The firms that build spot-welding and handling lines keep asking us for a heavy six-axis robot arm to bolt into their own cells. It has to carry 180 kg and reach 2,700 mm to the wrist centre. The load's centre can sit 200 mm in front of the tool flange and 200 mm off its axis. With that load at full stretch I want half a turn about the base in 3 seconds, no dead sector behind the robot, and ±0.15 mm repeatability.

Their cells are fixed, so fit in. The floor plates have eight M24 threads on a 932 mm circle, in pairs 7.5° either side of the diagonals, with a 20 mm pin between each pair. Tools use the ISO 9409-1 pattern on a 160 mm circle. Supply is three-phase 400 V, with 22 kW of motor power at most; the control cabinet comes from elsewhere. The forearm needs two water lines and two air lines of 10 mm bore, plus eight signal cores. There's spatter and cooling water about, so IP65. Keep the whole thing under 1,500 kg. It travels folded, under 2.1 m high, and gets lifted by a truck with 150 x 60 mm forks that spread to 1.1 m centres. Wrists get crashed and cables wear out: a line fitter must be able to change the whole wrist without opening the forearm, and the cables while the robot stands on its bolts.

We'd make 1,500 a year at a middle price: not the cheapest, but no luxury. We're a foundry and machine shop. Our gantry mill has a 1,250 mm square table, and we have no gear grinder.

# The design

**What the load asks of each axis**

1. *Load cases.* The hand is 230 mm long, so the load's centre lies 430 mm ahead of A5 and 200 mm aside: a lever of √(430² + 200²) = 474 mm. The links add their own weight, which is estimated.

| Axis | Static need, N m | Rated | Peak |
|---|---|---|---|
| A2 | 9,400 with the load at the flange (estimate), plus 180 × 9.81 × 0.244 for its offset = 9,830, before balancing | 5,800 | 17,000 |
| A3 | 180 × 9.81 × 1.575 = 2,780, plus 900 for the wrist | 4,900 | 12,000 |
| A4 | 180 × 9.81 × 0.474 = 837, plus some 30 for the hand | 1,250 | 2,700 |
| A5 | 837, plus some 30 for the hand | 1,040 | 2,400 |
| A6 | 180 × 9.81 × 0.2 = 353 | 650 | 1,400 |

A1 carries no weight but must accelerate about 3,500 kg m² (estimate); it has 5,800 rated and 17,000 peak.

2. *Link lengths.* 350 mm out to the shoulder, a 1,250 mm link arm and a 1,100 mm arm dropped by 55 give 350 + 1,250 + √(1,100² + 55²) = 2,701 mm. A2 leans back to -143.5° and A3 folds to +155°, which brings the top down to about 1,850 mm for transport.

**Holding the shoulder up**

3. *A spring counterbalancer.* A drive alone would need 9,830 / 5,800 = 1.7 times the motor; in proportion, that takes 5.2 kW to 8.8 and breaks the 22 kW limit. A counterweight 0.6 m behind the axis would weigh 6,850 / (9.81 × 0.6) = 1,160 kg. Three nested springs of about 145 N/mm together pull 15 kN with the link arm upright and, 186 mm further, 42 kN with it level. There the lever is 163 mm, so they give 6,850 N m. Over the whole swing at most about 4,830 N m is left for A2.

**Where the motors sit**

4. *A3 drives at the elbow.* A parallelogram would keep its 24 kg motor and 64 kg reducer low, but its bars fall into line within 180°, and A3 turns through 274°. The price is 88 × 9.81 × 1.25 = 1,080 N m on A2.

5. *The wrist's motors stand behind the elbow.* In the wrist their 33 kg would load A3 by 33 × 9.81 × 1.1 = 356 N m. Behind the elbow they help to balance it. Three shafts, one inside another, run through the arm. PTFE guide rings carry each inner one in the next, so that they cannot touch.

6. *Two motor sizes and cycloidal reducers.* A1 to A3 share a 27 N m motor, A4 to A6 a 9 N m one. Ratios of 257, 253, 237, 179, 156 and 99 give the rated torques after losses of 15 to 27%. A1 at 95°/s turns its motor at 95 / 6 × 257 = 4,070 rpm, within its 4,300. Each reducer's own main bearings carry the tilting moment.

**Turning past the full circle**

7. *A trailing stop.* A fixed stop with a 50 mm lug and a 56 mm tongue at 316 mm radius would block 106 / 316 rad = 19°. Here the tongue slides 85 mm either way before its buffers meet the base, so A1 turns ±185°.

8. *A hollow A1.* The motor stands 160 mm off the axis and drives a 104-tooth wheel by a 24-tooth pinion. That leaves the middle free for a tube of 82 mm bore. Without a gear grinder, both gears are tempered 42CrMo4, finish-hobbed on ground bores and faces. Their 0.12 mm of backlash shows as 0.12 / 130 / 59.3 × 2,700 = 0.04 mm at full reach.

9. *Cables that may twist.* 185° over the 600 mm on the axis is 308° a metre, so the cables and hoses are of the grade for 360°. The earth wire beside them is plain flex, still to be tested. If it broke inside its sheath, nobody would see that the castings above A1 had lost their own earth bond, so before release it must become a 4 mm² core of the same 360° grade.

**Castings that suit the gantry**

10. *Iron below, aluminium above.* Base and column are ductile iron. From the link arm outward the castings are aluminium A356, because their weight loads A2.

11. *The link arm lies on the table's diagonal.* It is about 1,630 mm long. Two flats on its head let it fit as drawn, and the tips of its two foot lugs are pinned on: it takes 1,250 + (148 + 217) × √2 = 1,766 mm of the diagonal's 1,768. A casting can stray by 4 mm, so the clamping must allow some 2 mm of overhang. A 16 mm wall behind the hoses' way closes its section against twist.

**A wrist that unplugs**

12. The three shafts plug into the wrist by splines, and no cable passes through it. Twenty M8 screws free it whole. Inside, mitre gears and two belts lead the A5 and A6 drives round the joint.

**How the pieces are made**

- *Large castings:* sand-cast, since 1,500 a year pays for patterns but hardly for dies of this size. They have cored rooms and 3 mm of stock, 5 on the link arm. The seats that line up a main motor with its reducer are finished in one holding.
- *Spindles, pins and sleeves:* turned; bearing seats and seal tracks are ground. *Long drive shafts:* sawn from precision tube and ground, with turned tips welded on.
- *Plates and lids:* laser-cut steel. *Base band and hose guide:* vacuum-formed ABS, 4 mm thick.
- *Bought:* reducers, motors, mitre gears, bearings, seals, belts, buffers, clamps and connectors.

**Cables and hoses**

Motor and resolver cables rise through A1 in an acetal liner. Those for A3 to A6 go on in a 58 mm hose past the shoulder, and in a braid inside the link arm. The four tool hoses and the signal cable end at a box on the arm; where they hang free they run in a 70 mm hose. Both hoses loop at the elbow.

**Assembly**

1. Base: cable tube, A1 reducer, wheel, trailing stop, band, boxes.
2. Column, then the A1 motor with its pinion.
3. Link arm with the A2 reducer, then the A2 motor.
4. Counterbalancer, built aside and pinned at both ends.
5. Arm with the A3 reducer, its motor, and the wrist housing.
6. Wrist, built on a bench and screwed on.
7. Drive shafts from behind, with belts and motors.
8. Cable clamps and the main cable set, hose guide, fork pockets, lids.

For service, the base band comes off and two hand holes 144 mm wide reach the lower cable clamp.

**Check against the brief**

Three changes needed before release are not yet in the model: it still has the plain flex earth wire, the 8 mm jumpers and air lines, and the neck joint that holds just A4's peak.

- 180 kg with its offset: met on static torque; A5 is closest, about 870 of 1,040 N m. The castings' strength and fatigue, and the tilting moments on the reducers' bearings, aren't shown yet and must be worked out before release.
- Reach: met, 2,701 mm.
- Half turn in 3 s: 180 / 95 + 1.66 / (17,000 / 3,500) = 2.2 s; to be tested.
- No dead sector: met, ±185°.
- ±0.15 mm: to be tested.
- Floor plate and tool flange: met. Eleven M12 threads and a 12 mm pin hole lie on the flange's 160 mm circle. On the base's 932 mm circle four 20 mm holes take the pins, and eight 26 mm holes the M24 bolts; even 30,000 N m pulls only 4 × 30,000 / (8 × 0.932) = 16 kN on the worst.
- 400 V and 22 kW: met, 3 × 5.2 + 3 × 2.1 = 21.9 kW.
- Water, air and signals: eight cores and four hoses of 10 mm bore reach the forearm, but the short jumpers in its box and the two air lines in the tool hose have 8 mm; missed there. Before release all must be 14 x 10 mm hose like the lines that feed them; whether the box and the hose guide leave room for its wider bends has to be tried.
- IP65: O-rings, lip seals and gaskets are in place; to be tested.
- Under 1,500 kg: met, 1,315 kg estimated.
- Folded under 2.1 m: met, about 1,850 mm.
- Forks: met; pockets are 178 x 78 mm inside, at 970 mm centres.
- Wrist and cable changes: met by layout; times to be tested.
- Middle price: not costed; bought parts and shop hours at 1,500 a year have to be added up first.

Weak spots:

- The neck's ten M10 screws hold 10 × 45 kN × 0.12 × 0.05 m = 2,700 N m by friction, just A4's peak. Test this first. Slipping could work loose the screws that carry the load, so before release dowels or a friction shim between fork and reducer must make the joint hold well above that peak.
- The A1 gears run at 12.8 m/s unquenched, and need nitriding outside.
- The long shafts may need straightening outside.
- The elbow's cables bend both ways and are a wear part.
- Buffers are renewed after a crash.
- The free tool hose must be lifted clear before the robot unfolds.

design.py (build123d, millimetres) builds the pieces and their assembly, and ends with product, the parts list, where each made piece names the folder of its shop programs. Its other words: bodies: what moves as one, the first standing still; joins: how the copies of a body hold; joints: a tree, each at 0 in the pose drawn; stops: copies that meet at the end of a range; loops: pins that close a linkage; couples: gears, screws, belts and cables; followers: pushed along until they touch; springs: their two ends; order: each copy with the way it comes from, and how far; show: about six seconds of the product at work; stands: false if it is held, hung or bolted down; mounted: what a wall, door or bench holds; slack: loose by nature, but captive; pushed: stays until it is moved on; yearly: how many are made in a year; spec: the ratings, loads, sizes and flows of such a product; drives: what moves each axis; tools: tool points with their payload; harnesses: wires and cables with their ends, holds and runs, cut to length; tolerances: datums, sizes and fits that matter, by piece. Part 1 of 6:

FILE: design.py
"""Six-axis industrial robot, 180 kg payload and 2700 mm reach, folded for transport."""
import math
from collections import namedtuple
from functools import cache

from build123d import *


ADD, CUT, KEEP = Mode.ADD, Mode.SUBTRACT, Mode.INTERSECT
X, Y, Z = Vector(1, 0, 0), Vector(0, 1, 0), Vector(0, 0, 1)
TOP, SIDE, REAR = Plane.XY, Plane.YZ, Plane.ZX  # sketches in (x, y), (y, z) and (z, x)

# ---- Axes and pose. The column faces -y; the link arm is on its -x side.
SHOULDER_OUT, SHOULDER_UP, LINK_LENGTH, ARM_LENGTH, ARM_DROP, HAND_LENGTH = 350, 750, 1250, 1100, 55, 230
POSE = {"A1": 23, "A2": -143.5, "A3": 155, "A4": 0, "A5": -125, "A6": 0}
LIMITS = {"A1": (-185, 185), "A2": (-146, 0), "A3": (-119, 155), "A4": (-350, 350), "A5": (-125, 125), "A6": (-350, 350)}
A2_AT = (-SHOULDER_OUT, SHOULDER_UP)
COLUMN = Location()
BASE = Rot(0, 0, -POSE["A1"])
SHOULDER = Pos(0, *A2_AT)
LINK = SHOULDER * Rot(POSE["A2"] + 90, 0, 0)
LINK_HEAD = Pos(0, 0, LINK_LENGTH)
ARM = LINK * LINK_HEAD * Rot(POSE["A3"] - 90, 0, 0)
WRIST = ARM * Pos(0, -ARM_LENGTH, -ARM_DROP)
HAND = WRIST * Rot(POSE["A5"] + 90, 0, 0)

# ---- Fits and stock
STOCK, GRIND_STOCK, LEAD_IN, PILOT_PLAY = 3, 0.3, 0.5, 0.04
MILLED_PLAY, GANTRY_PLAY = 0.12, 0.2  # large seats are opened by their machine's scatter
CORD, CORD_DEEP, CORD_WIDE = 3, 2.4, 4  # O-rings: squeezed 17 to 20%, in a groove filled to 74%
RING_LEAD, RING_SLOPE = 2.5, math.tan(math.radians(30))  # lead-in of a bore that an O-ring enters
WASHER = {5: (5.3, 10, 1), 6: (6.4, 12, 1.6), 8: (8.4, 16, 1.6), 10: (10.5, 20, 2), 16: (17, 30, 3)}  # ISO 7089, 300 HV
PRESS, SEAT_FIT, SHRINK_FIT = 0.03, 0.012, 0.045  # interference of steel hubs and light seats, of bearing rings, and of pulleys; hubs and housings go on warm, without force
PITCH = {3: 0.5, 4: 0.7, 5: 0.8, 6: 1, 8: 1.25, 10: 1.5, 12: 1.75, 16: 2, 20: 2.5, 30: 2}
CLEARANCE = {3: 3.4, 4: 4.5, 5: 5.5, 6: 6.6, 8: 9, 10: 11, 12: 13.5, 16: 17.5, 20: 22}
SCREW_HEAD = {3: (5.5, 2.5), 4: (7, 3), 5: (8.5, 4), 6: (10, 5), 8: (13, 6), 10: (16, 8), 12: (18, 10), 16: (24, 14), 20: (30, 17)}  # ISO 4762: head, key


def spaced(count, first=0):
    return tuple(first + 360 * k / count for k in range(count))


# ---- Cycloidal reducers. z runs from the carrier's face into the unit
Reducer = namedtuple("Reducer", "carrier body rim length nose flange case_bolts carrier_bolts bore")
Bolts = namedtuple("Bolts", "size circle angles")
A1_SCREW_ANGLES = (40, 50, 84, 96, *range(110, 231, 20), 290, 310, 320)  # none in the motor's seat, under the drum's buttress or under the left horn
A4_SCREW_ANGLES = tuple(q + a for q in spaced(4) for a in (-18, -6, 6, 18, 45))
REDUCER = {
    "A1": Reducer(380, 450, 520, 170, 12, (100, 140), Bolts(16, 486, spaced(20)), Bolts(16, 340, A1_SCREW_ANGLES), 132),
    "A2": Reducer(316, 366, 432, 140, 8, (34, 70), Bolts(16, 398, spaced(16, 5.75)), Bolts(16, 280, spaced(18, 10)), 52),
    "A3": Reducer(260, 310, 372, 130, 10, (35, 65), Bolts(12, 342, spaced(16)), Bolts(16, 220, spaced(12, 15)), 40),
    "A4": Reducer(150, 190, 232, 100, 11, (58, 76), Bolts(8, 212, A4_SCREW_ANGLES), Bolts(10, 100, spaced(10)), 60),
    "A5": Reducer(176, 196, 232, 85, 4, (38, 53), Bolts(8, 214, spaced(18, 10)), Bolts(10, 154, spaced(20)), 50),
    "A6": Reducer(150, 174, 206, 72, 8, (38, 50), Bolts(8, 190, A4_SCREW_ANGLES), Bolts(10, 78, spaced(10)), 44),
}
Cycloid = namedtuple("Cycloid", "pins pin_circle pin throw crank_circle cam journal sun planet")
CYCLOID = {
    "A1": Cycloid(52, 400, 12, 2.5, 250, 72, 40, 50, 57), "A2": Cycloid(52, 326, 10, 2, 172, 66, 36, 14, 68), "A3": Cycloid(46, 272, 10, 2, 142, 54, 30, 14, 72)
}
WRIST_RATIO = {"A4": 179, "A5": 156, "A6": 99}
CASE_RING = {axis: unit.body - 5 for axis, unit in REDUCER.items()}  # bores of the O-rings on the cases' pilots
SEAT_DEEP = {axis: REDUCER[axis].length - REDUCER[axis].flange[1] + past for axis, past in (("A2", 7), ("A3", 2))}  # bored past the case's end
FACE_RING = {"A1": 304, "A2": 250, "A3": 182}  # and in the carriers' faces, inside their screw circles
A1_FACE, A2_FACE, A3_FACE, A4_FACE, A5_FACE, A6_FACE = 366, -5, -195, 333, -138, 200
UNIT = {
    "A1": Plane((0, 0, A1_FACE), X, -Z), "A2": Plane((A2_FACE, 0, 0), Y, -X), "A3": Plane((A3_FACE, 0, 0), Y, X),
    "A4": Plane((0, A4_FACE, 0), Z, Y), "A5": Plane((A5_FACE, 0, 0), Y, X), "A6": Plane((0, 0, A6_FACE), X, -Z),
}

# ---- Servomotors. z runs from the flange along the shaft; the main motors' pilot and screw circle to IEC 72-1
Motor = namedtuple("Motor", "square flange body cap cap_square pilot bolts shaft shaft_length key")
MAIN = Motor(190, 18, 232, 275, 150, 180, Bolts(12, 215, spaced(4, 45)), 32, 58, 10)
SMALL = Motor(126, 14, 180, 222, 100, 110, Bolts(8, 145, spaced(4, 45)), 24, 50, 8)
SOCKET_SPREAD, SOCKET_HEIGHT, SOCKET_BACK = 28, 16, 14
MOTOR_SEAL, MOTOR_SEAL_FLOOR = (MAIN.shaft, 47, 7), -3  # the main motors come with a lip seal in their pilot; that of A1 closes the oil room

# ---- Base
FOOT_R, FOOT_FLAT, FOOT_RIM, FOOT_TOP, FOOT_SEAT, FOOT_PAD = 500, 428, 36, 102, 38, 4
ANCHOR_CIRCLE, ANCHOR_SPREAD, JACK_ANGLE = 932, 7.5, 5
BAND_R, BAND_TOP_R, BAND_TOP, BAND_WALL, BAND_END, BAND_GAP = 430, 392, 316, 4, 325, 1
BASE_TOP, OIL_FLOOR, BASE_BACK = A1_FACE - REDUCER["A1"].flange[1], 178, 365
BOX_WIDE, BOX_HIGH, BOX_DEEP, BOX_WALL, BOX_X, BOX_Z, LID = 230, 184, 150, 6, 116, 198, 3
GASKET, LID_GAP = 1.5, WASHER[5][2]  # washers in its holes stop the foam at a third of squeeze
ENTRY_AT, ENTRY_SIZE, ENTRY_CUTOUT, ENTRY_THICK = (0, -36), (147, 58), (112, 36), 17  # split cable entry frames, on the cut-out of a 24 B connector
ENTRY_WAYS = {"Power entry": ((36, 34), (-36, 34)), "Signal entry": ((0, 19.5),)}  # place and bore; each set of grommets is drawn as one bore
HAND_HOLES, HAND_HOLE = (12, 168), (290, 368, 144)  # behind the band, which springs off; they reach the clamp under the floor
BUFFER_D, BUFFER_LONG, SMALL_BUFFER_D, SMALL_BUFFER_LONG = 42, 36, 36, 12  # renewed after a crash
BLOCK_BUFFER = (54, 46, 9)  # those of A2 are as wide as their bar: width, height, corner
TRAIL_Y, TRAIL_FLOOR, TRAIL_BLOCK, TRAIL_WAY, TRAIL_WIDE, TRAIL_LID = 316, 216, 130, 46, 54, 12  # trailing stop of A1
TONGUE_LONG, TONGUE_WIDE, TONGUE_TOP, TONGUE_ROOT, STOP_LUG = 56, 40, 95, 3, 50
OVERTURN = math.radians(LIMITS["A1"][1] - 180)
TRAIL_STROKE = math.ceil((TRAIL_Y + TONGUE_WIDE / 2) * math.tan(OVERTURN) + (STOP_LUG + TONGUE_LONG) / 2) + 2  # the buffers meet just past the controller's limit
TRAIL_LONG = TRAIL_BLOCK + 2 * (BUFFER_LONG + TRAIL_STROKE)
TRAIL_OUTSIDE = (TRAIL_LONG + 64, 94)

# ---- Column
TRAY_R, TRAY_UNDER, TRAY_TOP, HUB_TOP, CRADLE_TOP, MOTOR_PAD, LUG_END = 457, 321, 338, 416, 426, 432, 287
DRUM_R, DRUM_FACE, DRUM_END, DRUM_MOUTH = 245, 35, 280, 168
DRUM_BUTTRESSES, CABLE_WAY = ((36, 88, 566), (186, 236, 530)), (100, 170)
CROWN_AT, CROWN_TOP, OIL_CIRCLE, OIL_PIPE_LONG = (105, -SHOULDER_OUT), SHOULDER_UP + DRUM_R + 6, 236, 250
SWEEP_AT, SWEEP_R, SWEEP_THICK, HORN_UNDER = -46, 330, 27, 452  # the tray's rim curves up at 45 degrees into the right horn
CRADLE_CELL = [(TRAY_UNDER - 1, [(-330, 206, 5), (-330, 282, 6), (-252, 282, 6), (-314, 206, 5)]), (404, [(-346, 190, 6), (-346, 282, 6), (-246, 282, 6), (-318, 190, 6)])]
HUB_RIBS, HUB_RIB, HUB_RIB_FOOT = (120, 140, 160, 180), 20, 234  # under the hub's roof, from the A1 carrier out to that root
A1_MODULE, A1_WHEEL_TEETH, A1_PINION_TEETH, A1_GEAR_WIDTH, BACKLASH = 2.5, 104, 24, 20, 0.06  # each gear is thinned by this
WHEEL_FACE = MOTOR_PAD - MAIN.shaft_length
A1_CENTRES = A1_MODULE * (A1_WHEEL_TEETH + A1_PINION_TEETH) / 2
BALANCER_X, TRUNNION_AT, HORN_GAP, HORN_THICK, TRUNNION_D, TRUNNION_HEAD = -229, (319, 639), 362, 45, 50, 76
HORN_OUT, HORN_IN = (BALANCER_X + side * (HORN_GAP / 2 + HORN_THICK) for side in (-1, 1))
CRADLE_ARM = [  # z, x: this horn's root slopes in under the counterbalancer to the hub
    (HORN_UNDER, HORN_OUT), (TRAY_UNDER + 4, -302), (TRAY_UNDER + 4, -215), (CRADLE_TOP, -215), (CRADLE_TOP, -330, 90), (482, HORN_OUT + HORN_THICK), (482, HORN_OUT)
]
POCKET_WIDE, POCKET_HIGH, POCKET_WALL, POCKET_LONG, POCKET_Z, POCKET_PLATE = 190, 90, 6, 490, 555, 15
RIGHT_POCKET_Y, LEFT_POCKET_Y, LEFT_WALL = 190, -85, 295

# ---- Link arm. Rows: z, inner x, x of the shoulders, front y, rear y, front and rear y of the outer face
LINK_OUT, LINK_WALL, LINK_FOOT_R, LINK_FOOT_OUT, LINK_HEAD_R, LINK_HEAD_IN, LINK_HEAD_FLOOR = -437, 20, 212, -172, 160, -190, -228
LINK_FOOT_IN, LINK_STOCK = A2_FACE - REDUCER["A2"].flange[1], 5  # a casting of this length strays by up to 4
LINK_ROWS = [
    (-110, -108, -385, -170, 120, -120, -20), (-40, -102, -385, -211, 138, -133, -24), (40, -98, -385, -221, 143, -135, -25),
    (130, -108, -385, -222, 135, -135, -22),
    (230, -140, -378, -218, 124, -130, -12), (380, -168, -355, -204, 122, -117, 1), (560, -186, -325, -176, 124, -101, 17),
    (760, -196, -300, -146, 128, -83, 35),
    (940, -198, -290, -134, 132, -67, 51), (1100, -198, -290, -141, 141, -60, 58), (1250, -198, -290, -154, 154, -60, 60),
]
EYE_AT, EYE_GAP, CHEEK, EYE_PIN_D, EYE_PIN_BODY, EYE_PIN_HEAD = (165, -29), 60, 29, 40, 58, 84
CHEEK_OUT = BALANCER_X - EYE_GAP / 2 - CHEEK
EYE_FACE, EYE_FLOOR = CHEEK_OUT + LINK_STOCK, -181
EYE_BOSS, EYE_BOSS_D = BALANCER_X + 27, 50  # faced through the cheek's bore; the eye's bearing lies between it and the pin's shoulder, clear of both cast faces
# The link arm lies on the diagonal of the gantry's 1250 table. For that its head has two flats, and the tips of its foot's two lugs are pinned on
HEAD_FLAT, FOOT_LUG_X, FOOT_LUG_SEAT, FOOT_LUG_ANGLES = 148, -126, 213, (219, 327)
FOOT_LUG_ROOT, *FOOT_LUG = (-15, 40, 88, 14), (0, 27, 66, 10), (19, 21, 42, 8), (35, 17, 22, 7), (40, 10, 12, 4)  # level, thickness, length, corner
ALCOVE_WALL, ALCOVE_ROOF = -240, 190
FORK_WEB = [  # x, outline: a rib rises from the foot's face into the outer cheek of the eye's fork
    (LINK_FOOT_OUT + 3, [(-48, 200), (-40, 74, 60), (-126, 12, 10), (4, -8, 90), (72, -76, 14), (128, 50, 14), (118, 200)]),
    (-192, [(-22, 200), (-18, 72, 60), (-94, 10, 12), (14, -2, 90), (76, -44, 14), (123, 50, 14), (116, 200)]),
    (-224, [(-12, 200), (-8, 72, 60), (-56, 6, 16), (22, -2, 90), (76, -30, 14), (121, 50, 14), (115, 200)]),
    (-256, [(-8, 200), (-2, 74, 60), (-20, 6, 22), (30, -2, 90), (80, -28, 14), (123, 50, 14), (114, 200)]),
    (CHEEK_OUT + 6, [(4, 200), (10, 78, 60), (8, 28, 22), (44, 6, 90), (84, -22, 14), (123, 50, 14), (112, 200)]),
]
EYE_PAD = [  # x, outline: the inner cheek, which runs out along the foot's rim in a low wedge
    (LINK_FOOT_OUT + 18, [(44, 0, 30), (44, -86, 16), (158, -144, 30), (228, -34, 50), (140, 70, 30)]),
    (-180, [(62, -4, 30), (60, -76, 16), (162, -130, 34), (226, -32, 50), (140, 62, 30)]),
    (BALANCER_X + EYE_GAP / 2, [(70, -6, 30), (74, -60, 16), (168, -112, 38), (224, -30, 48), (140, 56, 30)]),
]
WEDGE_TIP, WEDGE_TURN, WEDGE_RISE = (-36, -186), 40, 7.5
LINK_BOSSES = ((-118, 470), (-131, 323), (18, 443), (5, 296))
COVER_ENDS, COVER_WIDE, COVER_THICK, SLOT_WIDE = ((-71, 225), (-9, 925)), 104, 2, 68
WAY_DEEP, WAY_WALL, CORE_HOLES, CORE_HOLE = 66, 16, (210, 490), (100, 56)  # a wall behind the hoses' way closes the section against twist; its core stands in two holes
A3_LUG_END, A3_LUG_TURN, A3_BUFFER_X, A3_BUFFER_R = -136, 34, -160, (262, 212)  # the lug's two faces meet the arm's buffers

# ---- Counterbalancer. y runs backward from the trunnions
BALANCER_FLATS, BALANCER_CROWN, BALANCER_FRONT, BALANCER_BACK, BALANCER_WALL, BALANCER_END, NOSE_R = 336, 174, -372, 182, 14, 27, 42
CROWN_BEVEL_AT, CROWN_BEVEL_TURN = (BALANCER_FRONT, 155), 30  # the link arm clears the front hoop with A2 5 degrees into its buffer
TRUNNION_FACE, BUSH_FLANGE = 174, 3  # the housing floats 4 either way on its pins, and lines itself up with the self-aligning bearing of the eye
EYE = (LINK * Pos(BALANCER_X, *EYE_AT)).position
TRUNNION = Vector(BALANCER_X, *TRUNNION_AT)
BALANCER = Pos(TRUNNION) * Rot(math.degrees(math.atan2(TRUNNION.Z - EYE.Z, TRUNNION.Y - EYE.Y)), 0, 0)
ROD = BALANCER * Pos(0, -(TRUNNION - EYE).length, 0)

# ---- Arm. Rows: y, right x, left x, lower z, upper z, corner radius
ARM_BACK, ARM_NOSE, ARM_WALL, ARM_MOTOR_FACE, ARM_SHELF, ARM_TUBE_R = 170, -510, 14, 76, 26, 100
ARM_FACE = A3_FACE + REDUCER["A3"].flange[1]
SHELF_UNDER, SHELF_ROOT, ARM_WEBS, ARM_WEB = ARM_SHELF - 34, 8, (-326, -246), 16  # two webs lead the stop's blow from the buffer's lug into the whole section
ARM_ROWS = [
    (ARM_BACK - 20, -88, 70, -266, 156, 30), (60, -96, 70, -248, 156, 34), (-60, -100, 70, -215, 146, 40), (-170, -104, 80, -184, 102, 62),
    (-280, -106, 100, -166, 60, 90), (-400, -103, 103, -159, 49, 100), (ARM_NOSE + 36, -98, 98, -153, 43, 97),
]

# ---- Wrist. y runs backward from the wrist centre. Fork rows as the arm's
CHEEK_R, CHEEK_FACE, CHEEK_FLOOR, NECK_R, NECK_BACK = 98, -168, -157, 95, 340
CAP_HIGH, CAP_FIELD = 12, 0.6
CASE_IN, CASE_FACE, CASE_R, CASE_TAIL_R, SLEEVE_SEAT = 63, 134, 78, 60, 60
A6_CROSS, A5_CROSS = 183, 271
FORK_ROWS = [
    (318, -93, 93, -93, 93, 92), (270, -103, 96, -90, 90, 70), (195, -132, 100, -84, 84, 36), (115, -156, 100, -80, 80, 20), (30, -160, 100, -76, 76, 14)
]
SWIVEL_R, SWIVEL_PAD, SWIVEL_TOP = 116, 104, A6_FACE - REDUCER["A6"].flange[1]
SWIVEL_FACE = A5_FACE + REDUCER["A5"].flange[1]
SWIVEL_BARREL = [(0, 30), (62, 30), (76, 78, 40), (100, 108, 25), (103, SWIVEL_TOP + STOCK), (0, SWIVEL_TOP + STOCK)]
SHIELD_WIDE, SHIELD_ENDS, BARREL_GAP, CORNER_PASS = 48, (92, 142), 4, 112
FIELD_FACE, FIELD_HALF, FIELD_WING, FIELD_LOW = SWIVEL_PAD - 3, 51, 104, 70  # the front shield and its two pointers stand on a field that flares into the barrel
SIGHT_ANGLE, SIGHT_BLOCK, SIGHT_CORNER = 270, (16, 20, 20), 2  # on the A5 screw ring; it is lined up by eye with the gauge's pocket before mastering
BARREL_WAY = [(0, 66), (76, 66), (80, 76), (104, 107, 28), (107, 150), (107, 300), (0, 300)]  # the fork follows the barrel at this gap, so that its belt room keeps a wall
BELT_ROOMS = {  # by the level of their floors; each is only as high as its own belt needs
    90: [(0, -36), (A5_CROSS, -36), (A5_CROSS, 35), (A6_CROSS, 35), (69, 54, 36), (0, 38)], 108: [(0, -36), (A5_CROSS, -36), (A5_CROSS, 37), (124, 59, 40), (66, 55, 40), (0, 38)]
}
GAUGE_FLOOR, HOUSING_FACE, HOUSING_BACK, HOUSING_PILOT, COVER_DOME = -122, A4_FACE + REDUCER["A4"].flange[1], ARM_LENGTH + ARM_NOSE, 120, 24
FLANGE_D, FLANGE_CIRCLE, FLANGE_RECESS, FLANGE_PIN = 200, 160, 100, 12  # ISO 9409-1-160-11-M12: rim h8, recess and pin hole H7

# ---- Wrist drive train. Levels run along each shaft, from the apex of its mitre gears or from A3
BEARING = {
    "6002": (15, 32, 9), "6205": (25, 52, 15), "3206": (30, 62, 23.8), "61905": (25, 42, 9), "61907": (35, 55, 10), "61909": (45, 68, 12),
    "61816": (80, 100, 10), "BS2 2208": (40, 80, 28)
}
SEAL = {"Spindle seal": (30, 47, 7), "Hub seal": (45, 60, 7), "Stub seal": (20, 28, 4), "Input seal": (15, 21, 3)}
MITRE_MODULE, MITRE_TEETH, MITRE_WIDTH, MITRE_NOSE, MITRE_BACK, SHIM = 2, 24, 9, 18, 46, 1
SLEEVE_D, SLEEVE_FLANGE, SLEEVE_END, SPINDLE_D, SPINDLE_BORE, HOLLOW_NOSE, THIN_SHAFT = 60, 84, 88, 25, 16, 14, 15
SLEEVE_SCREWS, PIVOT_BEARING = 70, 73  # the swivel's second bearing sits outside its sleeve's screws, and comes out with the sleeve
PIVOT_END = PIVOT_BEARING + BEARING["61816"][2]
BRIDGE_THICK, BRIDGE_SEAT, BRIDGE_GAP = 10, 8, 2.5  # a bridge on the fork carries the A5 input shaft, so that its belt is set with the cover off
BRIDGE = [(34, 0, 22), (-27, 63, 8), (-54, 42, 8), (-30, 0, 20), (-54, -42, 8), (-27, -63, 8)]
BRIDGE_BEARING = CASE_FACE + BRIDGE_SEAT - BEARING["6002"][2]
STUB_BEARING, STUB_END, HUB_END, HUB_SOCKET = A6_CROSS + 32, 345, A4_FACE + 9, 24  # the two driving mitre gears stay in the wrist
HUB_BEARING = A4_FACE - 2 * BEARING["61909"][2]
CIRCLIP_AT, CIRCLIP_GROOVE, CIRCLIP_THICK = STUB_BEARING + BEARING["3206"][2], 65, 2  # DIN 472 62 x 2
SPLINE_MODULE, SPLINE_PLAY, HOB_RELIEF = 0.8, 0.1, 9  # plug-in involute splines, greased; hobbed to full depth at 20 degrees, where DIN 5480 has stub teeth
SPLINE = {"A4 tube": 55, "A5 tube": 42, "A6 shaft": 20, "Splined spindle": 29, "A5 input shaft": 16}
BELT_PITCH, PULLEY_WIDE, PULLEY_RIM, BELT_WIDE, BELT_BACK, WRIST_TEETH, MOTOR_TEETH = 8, 17, 2, 15, 2.4, 24, 28
GROOVE_R, GROOVE_DEEP, GROOVE_FLARE, GROOVE_TIP = 2.7, 3.6, 9, 1  # ISO 13050 H8M: root radius, depth, each flank's angle, tip radius
INNER_BELT, OUTER_BELT, A4_BELT, A5_BELT, MOTOR_PITCH = 92, 113, 175, 199, 144
WristBelt = namedtuple("WristBelt", "length centres level idler_y")
WRIST_BELT = {"A6": WristBelt(560, A6_CROSS, INNER_BELT, 74), "A5": WristBelt(736, A5_CROSS, OUTER_BELT, 128)}
IDLER_FLOOR, IDLER_THROW = 87, 5  # each belt goes on slack; its idler's eccentric is turned to 250 N a span and clamped, and can take up 1.2 mm more
MOTOR_FACE = {"A4": A4_BELT + SMALL.shaft_length, "A5": A5_BELT + SMALL.shaft_length, "A6": 314}
MOTOR_ROW = {"A4": -MOTOR_PITCH, "A5": MOTOR_PITCH, "A6": 0}
SLIDE_THICK, SLIDE_WIDE, BELT_SHIFT = 12, 176, 3  # the belt motors shift either way on slotted plates
SLIDE_FACE = {axis: MOTOR_FACE[axis] - SLIDE_THICK for axis in ("A4", "A5")}
BELT_FLANGE, BELT_ROOF, BELT_WINDOW, COUPLING_D, COUPLING_LONG = (430, 184), 220, (68, 26), 50, 50
KEY_WIDE, KEY_HIGH, KEY_LONG, GEAR_KEY_LONG, KEY_SUNK = 6, 4, 14, 22, 2.5  # under shrunk hubs only; one low key to DIN 6885-3 for all shafts
SHAFT_LINE = Plane((0, 0, -ARM_DROP), Z, Y)
RING_WIDE, RING_THICK, RING_PLAY, RING_COLLAR, TUBE_SPIGOT, TUBE_COLLAR = 15, 1.4, 0.2, 5, 8, 20
A4_TUBE = (A4_FACE + 70, ARM_LENGTH + A4_BELT + PULLEY_WIDE)
A5_TUBE = (HUB_END - HUB_SOCKET + 0.5, ARM_LENGTH + BELT_ROOF + BEARING["61907"][2])
A6_SOCKET = (STUB_END - 19, STUB_END + 9)
A6_SHAFT = (A6_SOCKET[1], ARM_LENGTH + MOTOR_FACE["A6"] - SMALL.shaft_length)

# ---- Counterbalancer insides. Levels run backward from the eye
ROD_D, ROD_START, ROD_END, PISTON_SEAT, PISTON_FACE, PISTON_BACK, PISTON_STEP, FLOOR_STEP, EYE_D, EYE_WIDE = 40, 70, 642, 668, 662, 684, 8, 6, 108, 50
ROD_THREAD, ROD_ROOT, ROD_TIP, ROD_RELIEF, ROD_FLATS = 30, 27, ROD_START - 27, 4, 36  # tightened against its shoulder with 400 N m; the stroke swings it by 21 MPa at most
EYE_BEARING, EYE_SHOULDER = BEARING["BS2 2208"][2] / 2, 73  # half of the bearing's width, and the bore of the shoulder that it is pressed against
SPRING_SEAT = BALANCER_FRONT + BALANCER_END
SPRING_ROOM = round(PISTON_FACE - (TRUNNION - EYE).length - SPRING_SEAT, 2)
Spring = namedtuple("Spring", "outer wire coils free fitted")
OUTER_SPRING, MIDDLE_SPRING = Spring(282, 29, 6, 600, SPRING_ROOM), Spring(216, 23, 8.25, 592, SPRING_ROOM - PISTON_STEP)
INNER_SPRING = Spring(162, 17, 10.75, 578, SPRING_ROOM - 2 * PISTON_STEP - FLOOR_STEP)
SPRINGS = {"Outer spring": (OUTER_SPRING, SPRING_SEAT), "Middle spring": (MIDDLE_SPRING, SPRING_SEAT), "Inner spring": (INNER_SPRING, SPRING_SEAT + FLOOR_STEP)}
SPRING_SPIGOTS = [spring.outer / 2 - spring.wire - 1.5 for spring, _ in SPRINGS.values()]
GUIDE_BUSH, TRUNNION_BUSH = (ROD_D, 50, 70), (TRUNNION_D, 60, 22)

# ---- Dress pack and cable ways
BIG_HOSE, SMALL_HOSE, THIN_HOSE, HOLDER_HIGH, HOLDER_WIDE, HOLDER_FOOT, HOLDER_SCREWS, COLLAR_SCREWS, PLATE, CLAMP_PLATE = 70, 58, 48, 64, 40, 8, 32, 47, 5, 8
TUBE_D, TUBE_BORE, TUBE_FLANGE, TUBE_RING, TUBE_TOP, TRUNK_AT, TRUNK_Y, BASE_BOSS = 90, 82, 136, 100, 440, (245, 585), 170, 146
LINER_BORE = 75  # the lines fill 45% of it
BAND_SCREW_ANGLES, BAND_SLOPE = (-90, 30, 150), (BAND_R - BAND_TOP_R) / (BAND_TOP - FOOT_TOP)
TRAY_HOLDER_AT, TRAY_HOLDER_TURNS, PEDESTAL_HOLE, FOOT_HOLDER_AT, FOOT_HOLDER_TURN = (-12, -444), (0, 105), (-300, 461), (-84, 124), -48
PEDESTAL_LEAN = 17  # the small hose leaves the drum's foot toward the rear, behind the big one
ARM_HOLDERS, RING_TURN = ((-207, -358), (-119, -377)), -9
# The small hose ends on a tab of the rings' plate and on a boss of the link head; both lean into its loop, so that it bends evenly over all of A3
TAB_AT, TAB_TURN, TAB_WIDE, TAB_BEND, TAB_HOLDER, TAB_PITCH = (-131, -307), 36, 84, 10, 56, 31  # its clamp clears the link arm with A3 5 degrees into its buffer
HEAD_BOSS_AT, HEAD_BOSS_LEAN = (-308, 22, 1030), (6, 9)
STAR_CIRCLE, STAR_WAYS = 45, {"red": (162, 14), "green": (234, 14), "white": (90, 14), "blue": (18, 14), "grey": (306, 9)}  # angle from the top, and bore
BALL_D, BALL_LONG, BALL_AT, BALL_WAY = 82, 64, (-342, 90, 792), (0.8, 0.62, 0.28)  # the tool hose's wear sleeve lies on the counterbalancer
ARM_BOX_AT, CLIP_AT, ARM_EARTH_AT, CLIP_SEAT, CLIP_POST = (204, -180, -45), (18, 90), (-44, 124), 160, (16, 122, 474)
GUIDE_ON_ARM = Pos(-10, -425, 240) * Rot(5.5, 0, 0)
GUIDE = ARM * GUIDE_ON_ARM
GUIDE_R, GUIDE_SUNK, GUIDE_WALL, GUIDE_SPAN, GUIDE_BEND, GUIDE_RETURN, GUIDE_FOOT, GUIDE_RIM = 54, 6, 4, 146, 470, 215, 62, 68
GUIDE_RIBS, GUIDE_POST_X = (104, 384), (-20, 20)
GUIDE_POSTS = ((GUIDE_RIBS[0], 110), (566, 65))  # under the front rib and at the plate's end: y, length
SLIDER_D, SLIDER_RIBS, SLIDER_LONG, SLIDER_STOP, MOUTH_BORE = 87, 90, 36, 15, THIN_HOSE + 6  # the hose's slider runs between the raised heads of the guide's foot screws
SLIDER_AT = GUIDE_RIBS[1] - SCREW_HEAD[8][0] / 2 - SLIDER_LONG
HOSE_STROKE = SLIDER_AT - GUIDE_RIBS[0] - SCREW_HEAD[8][0] / 2
RETURN_SPRING = Spring(64, 4, 16, 410, SLIDER_AT)  # pulls the hose back with 50 to 220 N
BOARD_SIZE, BOARD_AT, BOARD_POSTS = (184, 110), (0, -20), 12

# ---- Mastering. At A1 0, A2 -90, A3 90 and the wrist at 0, the probe pushes each cartridge's pin into a notch on the axis' other link
GAUGE_REACH, LONG_GAUGE_REACH, GAUGE_GAP, NOTCH_D, NOTCH_DEEP = 14.5, 40, 1.5, 5, 3
A1_NOTCH_AT, A2_NOTCH_R, A2_NOTCH_TURN, A3_NOTCH_AT, NOTCH_POST_D = (202, 350), 262, 40, (-264, -58), 10
A2_POST_D = 12  # the A2 notch has a post of its own in the link arm, clear of the stop bar; the holders of A4 and A6 are dowelled
A4_NOTCH_R, A4_NOTCH_TURN, A4_NOTCH_Y, A4_GAUGE_PAD, A4_PAD_END = 143, 121.5, 335, 118, 77
A5_NOTCH_AT, A5_NOTCH_SLANT, A6_NOTCH_Z, A6_GAUGE_THICK = (-81.5, 0, -125), 30, 207.5, 12


def polar(radius, angle, centre=(0, 0)):
    return centre[0] + radius * math.cos(math.radians(angle)), centre[1] + radius * math.sin(math.radians(angle))


def about(plane, at=(0, 0), turn=0):
    """The plane with its origin moved within it, and turned about its normal."""
    return Plane(plane.location * Pos(*at) * Rot(0, 0, turn))


def oblong(u0, u1, v0, v1, radius=0):
    return [(u, v, radius) if radius else (u, v) for u, v in ((u0, v0), (u1, v0), (u1, v1), (u0, v1))]


def square(wide, high, radius=0):
    return oblong(-wide / 2, wide / 2, -high / 2, high / 2, radius)


def out_of(plane, level=0):
    """The plane at this level, looking the other way."""
    return Plane(plane.offset(level).origin, plane.x_dir, -plane.z_dir)


def ring(circle, angles):
    return [polar(circle / 2, angle) for angle in angles]


def grid(us, vs):
    return [(u, v) for u in us for v in vs]


def pulley_d(teeth):
    return BELT_PITCH * teeth / math.pi - 1.372


def spline_d(name):
    return SPLINE_MODULE * (SPLINE[name] + 2)


def idler_at(belt):
    """Where the idler stands when the belt is taut."""
    half = (belt.length - WRIST_TEETH * BELT_PITCH - belt.centres) / 2
    return belt.idler_y, math.sqrt((half**2 - belt.centres**2 / 4) * (1 - ((belt.idler_y - belt.centres / 2) / half) ** 2))


def collar_seat(x, z, way, *lean):
    """A seat across the link arm's cable slot."""
    (y0, z0), (y1, z1) = COVER_ENDS
    return Plane(Pos(x, round(y0 + (y1 - y0) * (z - z0) / (z1 - z0)), z) * Rot(*lean, 0) * Plane((0, 0, 0), Y, way).location)


# ================================================================ places: (link, plane on it)

DRUM, HEAD, EYE_LINE, TRUNNION_LINE = about(SIDE, A2_AT), about(SIDE, (0, LINK_LENGTH)), about(SIDE, EYE_AT), about(SIDE, TRUNNION_AT)
CARRIER_ON = {"A1": COLUMN, "A2": SHOULDER, "A3": LINK * LINK_HEAD, "A4": WRIST, "A5": WRIST, "A6": HAND}
CASE_ON = {"A1": BASE, "A2": LINK, "A3": ARM, "A4": WRIST, "A5": HAND, "A6": HAND}
MOTOR = {
    "A1": (COLUMN, Plane((A1_CENTRES, 0, MOTOR_PAD), Y, -Z)), "A2": (COLUMN, out_of(DRUM, DRUM_FACE)), "A3": (ARM, out_of(SIDE, ARM_MOTOR_FACE)),
    **{axis: (ARM, Plane((0, MOTOR_FACE[axis], MOTOR_ROW[axis] - ARM_DROP), X, -Y)) for axis in MOTOR_ROW},
}
BOX = {
    "connector": (BASE, Plane((BOX_X, BASE_BACK, BOX_Z), -X, Y)), "board": (BASE, Plane((-BOX_X, BASE_BACK, BOX_Z), -X, Y)),
    "interface": (ARM, Plane(ARM_BOX_AT, -Z, -Y))
}
BOX_SCREWS, LID_SCREWS = grid((-85, 85), (-76, 8)), grid((-104, 104), (-81, 81))
ENTRY = {name: about(BOX[box][1], ENTRY_AT) for name, box in (("Power entry", "connector"), ("Signal entry", "board"))}
MOTOR_CONNECTOR_AT, EARTH_STUD_AT = (36, -36), (70, 50)
BASE_SOCKETS, ARM_SOCKETS = grid((60, 10), (56,)), grid((-50, 30), (70,))  # the resolvers' data and the tool's signals; those again, in and out
BOARD_HOLES = grid((-87, 0, 87), (-50, 50))
BASE_GLANDS, COUPLING_ROWS = grid((-72,), (-66, -35, -4, 27)), (-62, -26, 10, 46)
ARM_COUPLINGS, AIR_OUTLETS, WATER_OUTLETS = grid((80,), COUPLING_ROWS), grid((-88,), COUPLING_ROWS[1:3]), grid((-80,), COUPLING_ROWS[::3])
TRAY_PLATES = [about(about(TOP.offset(TRAY_TOP), turn=turn), TRAY_HOLDER_AT) for turn in TRAY_HOLDER_TURNS]
BIG_HOLDERS = [(COLUMN, plate.offset(CLAMP_PLATE)) for plate in TRAY_PLATES] + [
    (ARM, about(TOP.offset(ARM_SHELF + CLAMP_PLATE), at, RING_TURN + 180)) for at in ARM_HOLDERS
]
HOLDER_AXIS = about(SIDE, (0, HOLDER_HIGH))
FOOT_BRACKET = Plane((ALCOVE_WALL, *FOOT_HOLDER_AT), (0, *polar(1, FOOT_HOLDER_TURN)), -X)
RING_PLATE = about(TOP.offset(ARM_SHELF), TAB_AT, TAB_TURN)
SMALL_HOLDERS = [
    (BASE, Plane((0, TRUNK_Y, BASE_BOSS), Y, -Z)), (COLUMN, Plane((HORN_IN, *TRUNK_AT), -Z, X)),
    (ARM, Plane(RING_PLATE.location * about(REAR, (TAB_HOLDER, 0), 270 - TAB_PITCH).location)), (LINK, about(FOOT_BRACKET.offset(CLAMP_PLATE), turn=180))
]
LINK_EXIT = collar_seat(-402, 960, Z, 0, -14)
BIG_COLLARS = [(LINK, collar_seat(-410, 194, -Z, 14, 0)), (LINK, collar_seat(-402, 964, Z, -8, 3))]
HEAD_BOSS = Plane(Pos(HEAD_BOSS_AT) * Rot(*HEAD_BOSS_LEAN, 90))
PEDESTAL_BOSS = Plane(Pos(DRUM_FACE - 18, *PEDESTAL_HOLE) * Rot(0, 0, -PEDESTAL_LEAN) * Plane((0, 0, 0), Y, -X).location)
SMALL_COLLARS = [(COLUMN, PEDESTAL_BOSS), (LINK, HEAD_BOSS)]
COVER = Plane((LINK_OUT, *COVER_ENDS[0]), Vector(0, *COVER_ENDS[1]) - Vector(0, *COVER_ENDS[0]), -X)
TRAIL = about(TOP.offset(TRAIL_FLOOR), (0, TRAIL_Y))
FOOT_LUGS = [Plane((FOOT_LUG_X, *polar(FOOT_LUG_SEAT, angle)), X, (0, *polar(1, angle))) for angle in FOOT_LUG_ANGLES]
TRAIL_ENDS = [Plane((side * TRAIL_BLOCK / 2, 0, TRAIL_WAY / 2), Y, side * X) for side in (1, -1)]
CLIPS = [(ARM, about(TOP.offset(CLIP_SEAT), CLIP_AT)), (ARM, Plane((SLIDE_WIDE / 2, 226, MOTOR_PITCH - ARM_DROP), Z, X)), (COLUMN, Plane(CLIP_POST, X, Z))]
COVER_LONG = round(math.dist(*COVER_ENDS))
POCKETS = [Plane((HORN_OUT, RIGHT_POCKET_Y, POCKET_Z), -Y, -X), Plane((LEFT_WALL, LEFT_POCKET_Y, POCKET_Z), Y, X)]
TRUNNIONS = [out_of(TRUNNION_LINE, HORN_OUT), TRUNNION_LINE.offset(HORN_IN)]
PIN_LOCKS = [(COLUMN, Plane(plane.offset(-HORN_THICK / 2).origin + Y * (TRUNNION_D / 2 + 40), X, Y)) for plane in TRUNNIONS]  # set screws
LOCK_DEEP = 4.5  # their tips stand in holes of the pins
BAR_START, BAR_ARC, BAR_R, BAR_FACE, BAR_EDGE, BUFFER_R = 29.5, 177, 248, A2_FACE - REDUCER["A2"].flange[0], 30, 222
BAR_ENDS = [Plane((5, *polar(BUFFER_R, angle)), X, (0, *polar(1, angle + way))) for angle, way in ((BAR_START + BAR_ARC, 90), (BAR_START, -90))]
STOP_ANGLES = (BAR_START + BAR_ARC + LIMITS["A2"][1] + 90, BAR_START + LIMITS["A2"][0] + 450)  # where the bar's ends lie at the ends of A2
A3_LUG = about(HEAD, turn=LIMITS["A3"][1] - 90)
A3_FAR_END = about(SIDE, turn=LIMITS["A3"][1] - LIMITS["A3"][0] + A3_LUG_TURN)  # where the lug's second face lies on the arm when it is turned right back
IDLERS = {axis: about(SIDE, idler_at(belt)) for axis, belt in WRIST_BELT.items()}
IDLER_BEARING = (PULLEY_WIDE - BEARING["61905"][2]) / 2
SLIDES = {axis: about(SHAFT_LINE, (MOTOR_ROW[axis], 0)).offset(face) for axis, face in SLIDE_FACE.items()}
BELT_LIDS = {axis: Plane((0, SLIDE_FACE[axis] - 21, side * BELT_FLANGE[0] / 2 - ARM_DROP), X, side * Z) for axis, side in (("A4", -1), ("A5", 1))}
COUPLING = about(MOTOR["A6"][1], turn=90).offset(SMALL.shaft_length - COUPLING_LONG / 2)
A4_GAUGE = Plane(about(REAR, turn=A4_NOTCH_TURN).location * Plane((A4_GAUGE_PAD, 0, 0), Z, X).location)
A6_GAUGE = SIDE.offset(SWIVEL_PAD)
POCKET_FLOOR, SPARE_SEAT, SPARE_PAD = out_of(about(SIDE, (150, 0)), GAUGE_FLOOR - 1), Plane((-SWIVEL_PAD, 0, 131), Y, -X), (42, 22, 3)
WHEEL, HALF_TOOTH = Rot(0, 0, 180 / A1_WHEEL_TEETH), 180 / MITRE_TEETH
SPINDLE = {
    "A6 input": (HAND, TOP), "A6 hollow": (HAND, about(SIDE, turn=HALF_TOOTH)), "A6 cross": (WRIST, about(SIDE, (A6_CROSS, 0), HALF_TOOTH)),
    "A5 cross": (WRIST, about(SIDE, (A5_CROSS, 0), HALF_TOOTH))
}
WRIST_COVER_SCREWS = [polar(64, a) for a in (100, 155, 205, 260)] + grid((A6_CROSS,), (-59, 59)) + [polar(50, a, (A5_CROSS, 0)) for a in (-50, 50)]
BALL = Plane(BALL_AT, Vector(BALL_WAY).cross(Y + Z), BALL_WAY)
MOUTH_R = GUIDE_R + 8
MOUTH_SCREWS = [Plane((side * (MOUTH_R - 0.5), 0, 10), Z, side * X) for side in (1, -1)]
GUIDE_SCREWS = [(-61, 60), (61, 60), (-61, 240), (-61, 440), (GUIDE_SPAN / 2, GUIDE_BEND + GUIDE_SPAN / 2 + 61), (GUIDE_SPAN + 61, 440), (GUIDE_SPAN + 61, 270)]

# Fittings that screw in by a stud of their own: (link, plane of the seat) by the piece that takes them
BUFFERS = {
    "Trailing stop": [(BASE * TRAIL.location, end) for end in TRAIL_ENDS], "Stop bar": [(LINK, end) for end in BAR_ENDS],
    "Arm": [
        (ARM, Plane((A3_BUFFER_X, -A3_BUFFER_R[0], SHELF_UNDER), X, -Z)),
        (ARM, Plane(A3_FAR_END.from_local_coords((-A3_BUFFER_R[1], -BUFFER_LONG, A3_BUFFER_X)), X, A3_FAR_END.y_dir)),
    ],
    "Fork": [  # they meet the pads on the swivel's barrel
        (WRIST, Plane(Rot(angle + 90, 0, 0) * Plane((0, side * (SWIVEL_PAD + SMALL_BUFFER_LONG), 135), X, -side * Y).location))
        for angle, side in zip(LIMITS["A5"], (1, -1))
    ],
}
NOTCHES = {  # each on its own piece
    "A1": about(TOP.offset(TRAY_UNDER - 2.5), A1_NOTCH_AT), "A2": about(SIDE.offset(BAR_EDGE), polar(A2_NOTCH_R, A2_NOTCH_TURN)),
    "A3": about(A3_LUG.offset(A3_LUG_END), A3_NOTCH_AT), "A4": about(REAR.offset(A4_NOTCH_Y), polar(A4_NOTCH_R, A4_NOTCH_TURN)),
    "A5": Plane(Pos(A5_NOTCH_AT) * Rot(0, -90 - A5_NOTCH_SLANT, 0)), "A6": Plane((FLANGE_D / 2, 0, A6_NOTCH_Z), Z, X),
}
A2_POST = NOTCHES["A2"].offset(LINK_FOOT_IN - BAR_EDGE)
MASTERED = {  # the link that carries the cartridge, and where the notch's link then lies on it
    "A1": (COLUMN, Location()), "A2": (COLUMN, SHOULDER), "A3": (ARM, LINK_HEAD.inverse()), "A4": (WRIST, Location()), "A5": (WRIST, Rot(90, 0, 0)),
    "A6": (HAND, Location())
}
GAUGES = {
    axis: (link, Plane(place * NOTCHES[axis].location).offset(GAUGE_GAP + (LONG_GAUGE_REACH if axis == "A5" else GAUGE_REACH)))
    for axis, (link, place) in MASTERED.items()
}
OIL_PLUGS = {
    "Column": [(COLUMN, about(TOP.offset(HUB_TOP - 1), (-105, -40)))],  # fills A1
    "Base frame": [(BASE, Plane((*polar(316, 189), OIL_FLOOR + 9), Z, (*polar(1, 189), 0)))],  # drains A1, behind the band
    "Link arm": [(LINK, Plane((-142, *polar(LINK_FOOT_R - 2, 290)), X, (0, *polar(1, 290))))],  # drains A2 at -110, and shows its level at 0
    "Arm": [(ARM, Plane((-72, *polar(172, 100)), X, (0, *polar(1, 100))))],  # fills A3, and drains it with the arm turned over
    "Fork": [(WRIST, Plane((0, A5_CROSS, side * 85), X, side * Z)) for side in (1, -1)],  # fill and drain the bath of its two mitre pairs
    "Swivel": [(HAND, Plane((18, 0, -109), X, -Z))],  # drains the bath of the third pair, and fills it with the wrist turned over
}

OIL_WAYS = ring(OIL_CIRCLE, (115, 245))  # two pipes beside the motor fill and vent A2, through the drum's floor and the carrier
OIL_PIPES = [(COLUMN, about(DRUM.offset(DRUM_FACE), at)) for at in OIL_WAYS]
EARTH_SEATS = {  # each large casting has a screw of its own for protective earth
    "base": (BASE, about(TOP.offset(FOOT_TOP + 22), polar(388, HAND_HOLES[0]), HAND_HOLES[0] + 180)),
    "column": (COLUMN, about(TOP.offset(HUB_TOP - 1), (72, 236), -90)),
    "link arm": (LINK, about(HEAD_BOSS, (-49, -35))), "arm": (ARM, about(TOP.offset(CLIP_SEAT), ARM_EARTH_AT)),
}

# ================================================================ screw joints. The plane lies under the heads or washers; grip is the way to the thread
# Machined joints without a ring or gasket get flange sealant.

Screws = namedtuple("Screws", "link plane at size length grip washer", defaults=(False,))


def case_screws(axis, length, angles=None, packing=0):
    unit = REDUCER[axis]
    bolts = unit.case_bolts
    return Screws(
        CASE_ON[axis], out_of(UNIT[axis], unit.flange[0] - packing), ring(bolts.circle, [-a for a in angles or bolts.angles]), bolts.size, length,
        unit.flange[1] - unit.flange[0] + packing
    )


def carrier_screws(axis, link, length, grip, washer=False):
    bolts = REDUCER[axis].carrier_bolts
    plane = Plane(link.inverse() * CARRIER_ON[axis] * UNIT[axis].location)
    return Screws(link, out_of(plane, -grip), ring(bolts.circle, [-a for a in bolts.angles]), bolts.size, length, grip, washer)


def motor_screws(axis, motor, length):
    link, plane = MOTOR[axis]
    return Screws(link, out_of(plane, -motor.flange), ring(motor.bolts.circle, motor.bolts.angles), motor.bolts.size, length, motor.flange)


def band_screw(turn):
    at, way = polar(BAND_R - 11 * BAND_SLOPE, turn), polar(1, turn)
    return Screws(BASE, Plane((*at, FOOT_TOP + 11), (*polar(1, turn + 90), 0), (*way, BAND_SLOPE)), [(0, 0)], 6, 16, BAND_WALL, True)


BAR_ANGLES = [a for a in REDUCER["A2"].case_bolts.angles if BAR_START < -a % 360 < BAR_START + BAR_ARC]
JOINT = {
    "cable tube": Screws(BASE, TOP.offset(OIL_FLOOR + 6), ring(120, spaced(6)), 6, 12, 6),
    "stop guide": Screws(BASE, TRAIL.offset(TRAIL_WAY + TRAIL_LID), grid(range(-165, 166, 55), (-37, 37)), 10, 30, TRAIL_LID),
    "A1 case": case_screws("A1", 65),
    "A1 wheel": Screws(WHEEL, TOP.offset(WHEEL_FACE + 14), ring(115, spaced(8)), 6, 25, 14),
    "A1 carrier": carrier_screws("A1", COLUMN, 55, 32),
    "A2 case": case_screws("A2", 70, [a for a in REDUCER["A2"].case_bolts.angles if a not in BAR_ANGLES]),
    "stop bar": case_screws("A2", 90, BAR_ANGLES, 20)._replace(washer=True),
    "A2 carrier": carrier_screws("A2", COLUMN, 65, DRUM_FACE - A2_FACE),
    "A3 case": case_screws("A3", 55),
    "A3 carrier": carrier_screws("A3", LINK, 60, A3_FACE - LINK_HEAD_FLOOR, True),
    "A4 case": case_screws("A4", 35),
    "neck": Screws(WRIST, UNIT["A4"].offset(90), ring(*REDUCER["A4"].carrier_bolts[1:]), 10, 110, 90),
    "A5 case": case_screws("A5", 30, [a for a in REDUCER["A5"].case_bolts.angles if a != SIGHT_ANGLE]),
    "sight block": case_screws("A5", 50, [SIGHT_ANGLE], SIGHT_BLOCK[2]),
    "A5 carrier": carrier_screws("A5", WRIST, 35, A5_FACE - CHEEK_FLOOR, True),
    "A6 case": case_screws("A6", 25),
    "A6 carrier": carrier_screws("A6", HAND, 25, 11),
    **{f"{axis} motor": motor_screws(axis, MAIN, 35) for axis in CYCLOID},
    **{f"{axis} motor": motor_screws(axis, SMALL, 25 if axis in SLIDES else 30) for axis in MOTOR_ROW},
    **{f"{axis} slide": Screws(ARM, plane.offset(SLIDE_THICK), grid((-18, 18), (-75, 75)), 8, 30, SLIDE_THICK, True) for axis, plane in SLIDES.items()},
    **{f"{axis} belt lid": Screws(ARM, plane.offset(LID), grid((-46, 46), (0,)), 5, 12, LID) for axis, plane in BELT_LIDS.items()},
    **{
        f"{axis} idler": Screws(WRIST, IDLERS[axis].offset(top), [(-IDLER_THROW, 0)], 8, length, top - IDLER_FLOOR, True)
        for (axis, belt), length in zip(WRIST_BELT.items(), (35, 55)) for top in [belt.level + PULLEY_WIDE - IDLER_BEARING]
    },
    "coupling": Screws(ARM * COUPLING.location, REAR.offset(6), grid((6.5, 18.5, 31.5, 43.5), (-18,)), 6, 20, 7),
    "A4 gauge": Screws(WRIST, A4_GAUGE.offset(PLATE), grid((HOUSING_FACE + 25, HOUSING_FACE + 55), (0,)), 6, 16, PLATE),
    "A6 gauge": Screws(HAND, A6_GAUGE.offset(A6_GAUGE_THICK), grid((-10, 10), (116,)), 6, 25, A6_GAUGE_THICK),
    "gauge guard": Screws(WRIST, POCKET_FLOOR.offset(LID), grid((0,), (-33, 33)), 5, 12, LID),
    "seat cover": Screws(HAND, SPARE_SEAT.offset(PLATE), grid((-11, 11), (4,)), 6, 16, PLATE),
    **{f"band {k}": band_screw(turn) for k, turn in enumerate(BAND_SCREW_ANGLES, 1)},
    **{f"{name} box": Screws(link, plane.offset(BOX_WALL), BOX_SCREWS, 6, 16, BOX_WALL) for name, (link, plane) in BOX.items()},
    **{f"{name} lid": Screws(link, plane.offset(BOX_DEEP + LID_GAP + LID), LID_SCREWS, 5, 12, LID_GAP + LID) for name, (link, plane) in BOX.items()},
    "motor connector": Screws(BASE, about(BOX["connector"][1].offset(BOX_DEEP + LID_GAP + LID + 4), MOTOR_CONNECTOR_AT), square(130, 32), 4, 16, LID + 4),
    **{name: Screws(BASE, plane.offset(BOX_WALL), square(130, 32), 5, 16, BOX_WALL) for name, plane in ENTRY.items()},
    **{f"{name} earth": Screws(link, plane, [(0, 0)], 6, 10, 0) for name, (link, plane) in EARTH_SEATS.items()},
    "board": Screws(BASE, out_of(about(BOX["board"][1], BOARD_AT), BOX_DEEP + LID_GAP - BOARD_POSTS - 1.6), BOARD_HOLES, 3, 6, 1.6),
    **{f"pocket {k}": Screws(COLUMN, plane.offset(POCKET_PLATE), grid((-60, 0, 60), (-68,)), 16, 40, POCKET_PLATE) for k, plane in enumerate(POCKETS, 1)},
    **{f"tray plate {k}": Screws(COLUMN, plane.offset(CLAMP_PLATE), grid((-51,), (5, 35)), 8, 20, CLAMP_PLATE) for k, plane in enumerate(TRAY_PLATES, 1)},
    **{
        f"holder {k}": Screws(link, plane.offset(HOLDER_FOOT), grid((-HOLDER_SCREWS, HOLDER_SCREWS), (0,)), 6, length, HOLDER_FOOT, True) for k, ((link, plane), length) in enumerate(zip(BIG_HOLDERS + SMALL_HOLDERS, (16, 16, 16, 16, 20, 20, 16, 16)), 1)
    },
    **{
        f"collar {k}": Screws(link, plane.offset(HOLDER_WIDE - 6), grid((-COLLAR_SCREWS, COLLAR_SCREWS), (0,)), 6, 45, HOLDER_WIDE - 6) for k, (link, plane) in enumerate(BIG_COLLARS + SMALL_COLLARS, 1)
    },
    "cable cover": Screws(LINK, COVER.offset(COVER_THICK), grid([12 + k * (COVER_LONG - 24) / 3 for k in range(4)], (-44, 44)), 5, 12, COVER_THICK),
    "link bosses": Screws(LINK, out_of(SIDE, LINK_OUT), [(y, -z) for y, z in LINK_BOSSES], 8, 10, 0),  # they keep the spare threads clean
    "eye pin": Screws(LINK, out_of(EYE_LINE, EYE_FACE - 6), ring((EYE_PIN_BODY + EYE_PIN_HEAD) / 2, spaced(4, 45)), 6, 16, 6),
    "foot bracket": Screws(LINK, FOOT_BRACKET.offset(CLAMP_PLATE), [(-26, -32), (-32, 32)], 6, 20, CLAMP_PLATE),  # both on the flat of the alcove's wall
    "piston": Screws(ROD, REAR.offset(PISTON_SEAT), [(0, 0)], 20, 60, PISTON_SEAT - ROD_END),
    "balancer lid": Screws(BALANCER, REAR.offset(BALANCER_BACK + PLATE), grid((-86, 86), (-150, 150)) + grid((-157, 157), (0,)), 8, 20, PLATE),
    "belt case": Screws(ARM, SHAFT_LINE.offset(ARM_BACK + 14), grid((-185, -20, 185), (-80, 80)), 8, 30, 14),
    "wrist housing": Screws(WRIST, out_of(REAR, HOUSING_BACK - 16), ring(144, spaced(12)), 10, 40, 16, True),
    **{
        f"{name} sleeve": Screws(link, plane.offset(SLEEVE_SEAT + grip), ring(SLEEVE_SCREWS, spaced(4, 45)), 4, grip + 7, grip)
        for name, (link, plane) in SPINDLE.items() for grip in [PIVOT_END - SLEEVE_SEAT if name == "A6 hollow" else 5]
    },
    "bearing bridge": Screws(WRIST, SIDE.offset(CASE_FACE + 4.5), grid((-42,), (-41, 41)), 5, 16, 4.5),
    "cheek cap": Screws(WRIST, out_of(SIDE, CHEEK_FLOOR - 4), ring(98, spaced(4, 45)), 6, 16, 4),
    "wrist cover": Screws(WRIST, SIDE.offset(CASE_FACE + 8), WRIST_COVER_SCREWS, 5, 20, 8),
    "clamp plate": Screws(ARM, RING_PLATE.offset(CLAMP_PLATE), grid((0, 28), (-26,)), 8, 25, CLAMP_PLATE),
    **{f"clip {k}": Screws(link, plane.offset(3), [(0, 0)], 6, 16, 3) for k, (link, plane) in enumerate(CLIPS, 1)},
    "guide foot": Screws(GUIDE, TOP.offset(GUIDE_WALL - GUIDE_FOOT + SLIDER_STOP), grid(GUIDE_POST_X, GUIDE_RIBS), 8, 35, SLIDER_STOP + GUIDE_WALL + PLATE),
    "guide plate": Screws(GUIDE, TOP.offset(-GUIDE_FOOT), grid(GUIDE_POST_X, GUIDE_POSTS[1][:1]), 8, 16, PLATE),
    "guide rim": Screws(GUIDE, TOP.offset(GUIDE_WALL), GUIDE_SCREWS, 5, 20, 2 * GUIDE_WALL, True),
}
Dowels = namedtuple("Dowels", "link plane at d length")  # the plane is the joint, and looks out of the piece that they are pressed into
DOWELS = {
    "wrist cover": Dowels(WRIST, SIDE.offset(CASE_FACE), [(-62, 0), (226, -48)], 5, 12),
    "bearing bridge": Dowels(WRIST, SIDE.offset(CASE_FACE), grid((-29,), (-52, 52)), 5, 12),
    "A4 gauge": Dowels(WRIST, A4_GAUGE, grid((HOUSING_FACE + 11, HOUSING_FACE + 69), (0,)), 5, 12),
    "A6 gauge": Dowels(HAND, A6_GAUGE, grid((-16, 16), (127,)), 5, 12),
    **{f"foot lug {k}": Dowels(LINK, plane, [(0, 0)], 8, 20) for k, plane in enumerate(FOOT_LUGS, 1)},
    "belt case": Dowels(ARM, SHAFT_LINE.offset(ARM_BACK), [(-90, -78), (90, 78)], 8, 20),
}

# ================================================================ machined features. Each plane looks out of the metal

Holes = namedtuple("Holes", "plane at d depth kind")  # kind: drill, ream, tap, notch, bore, groove, or spot (a flat floor on the plane, cut from depth above it)
Seat = namedtuple("Seat", "plane d height inner fit ring", defaults=(0, False, False))  # a round face or bore with its floor on the plane; cored within inner
Flat = namedtuple("Flat", "plane outline height")
Keyseat = namedtuple("Keyseat", "d level long", defaults=(KEY_LONG,))


def through(name):
    joint = JOINT[name]
    return Holes(joint.plane, joint.at, CLEARANCE[joint.size], joint.grip, "drill")


def tapped(name):
    joint = JOINT[name]
    return Holes(joint.plane.offset(-joint.grip), joint.at, joint.size, joint.length - joint.grip + 2 * PITCH[joint.size], "tap")


def sunk(name, height):
    joint = JOINT[name]
    return Holes(joint.plane, joint.at, SCREW_HEAD[joint.size][0] + 2, height, "spot")


def stud_holes(places, size, depth, spot=0):
    holes = [Holes(plane, [(0, 0)], size, depth, "tap") for _, plane in places]
    return [Holes(plane, [(0, 0)], spot, 10, "spot") for _, plane in places if spot] + holes


def seen_from(place, feature):
    """A feature of a link in the coordinates of a piece that lies at this place on it."""
    place = place.location if isinstance(place, Plane) else place
    return feature._replace(plane=Plane(place.inverse() * feature.plane.location))


def gauge_holes(axis):
    spot, tap = stud_holes([GAUGES[axis]], 8, 16, 22)
    return spot._replace(depth=45 if axis == "A5" else spot.depth), tap


def notch(axis):
    return Holes(NOTCHES[axis], [(0, 0)], NOTCH_D, NOTCH_DEEP, "notch")


def dowel_holes(name, loose=False):
    """Reamed tight in the piece that keeps the pins, and H7 in the one that is taken off."""
    _, plane, at, d, length = DOWELS[name]
    return Holes(out_of(plane), [(u, -v) for u, v in at], d + 0.02, length / 2 + 1, "ream") if loose else Holes(plane, at, d - 0.02, length / 2, "ream")


def pinned(name, thick, play=0.02):
    """The dowels' holes through a plate that lies on their joint, in the plate's own coordinates."""
    return Holes(TOP.offset(thick), DOWELS[name].at, DOWELS[name].d + play, thick + 1, "ream")


WRIST_ON_ARM = Pos(0, -ARM_LENGTH, -ARM_DROP)
POSTS = [(ARM, about(Plane(GUIDE_ON_ARM).offset(-GUIDE_FOOT - PLATE - length), (x, y))) for y, length in GUIDE_POSTS for x in GUIDE_POST_X]
MOUTHS = [about(REAR, (0, x)).offset(y) for x, y in ((0, 0), (GUIDE_SPAN, GUIDE_RETURN))]
MOUTH_HOLES = [
    [Holes(Plane(mouth.location * plane.location).offset(-13), [(0, 0)], CLEARANCE[4], GUIDE_WALL + 1, "drill") for mouth in MOUTHS] for plane in MOUTH_SCREWS
]
LID_PLANE = {name: plane.offset(BOX_DEEP + LID_GAP) for name, (_, plane) in BOX.items()}
BOARD_POST_PLACES = [(BASE, out_of(about(about(LID_PLANE["board"], BOARD_AT), at))) for at in BOARD_HOLES]
FORK_BORE = [  # seat of the A6 stub's bearing, and its circlip's groove
    Holes(REAR.offset(STUB_BEARING), [(0, 0)], BEARING["3206"][1] - SEAT_FIT, 30, "bore"), Holes(REAR.offset(CIRCLIP_AT), [(0, 0)], CIRCLIP_GROOVE, 2.15, "groove")
]
FORK_CHEEK = [  # the A5 reducer's face is milled from above and below, then ground
    *(Flat(plane.offset(-0.5), oblong(A5_FACE + GRIND_STOCK, A5_FACE + 24, *ends, 11), CHEEK_R + 1) for plane, ends in ((TOP, (-116, 100)), (out_of(TOP), (-100, 116)))),
    Flat(UNIT["A5"], oblong(-CHEEK_R - 1, REDUCER["A5"].carrier / 2 + 0.5, -CHEEK_R - 1, CHEEK_R + 1), GRIND_STOCK),
]
A3_DRIFT_HOLES = ring(356, (78.75, 123.75))  # for the fixture, and to drive the reducer off
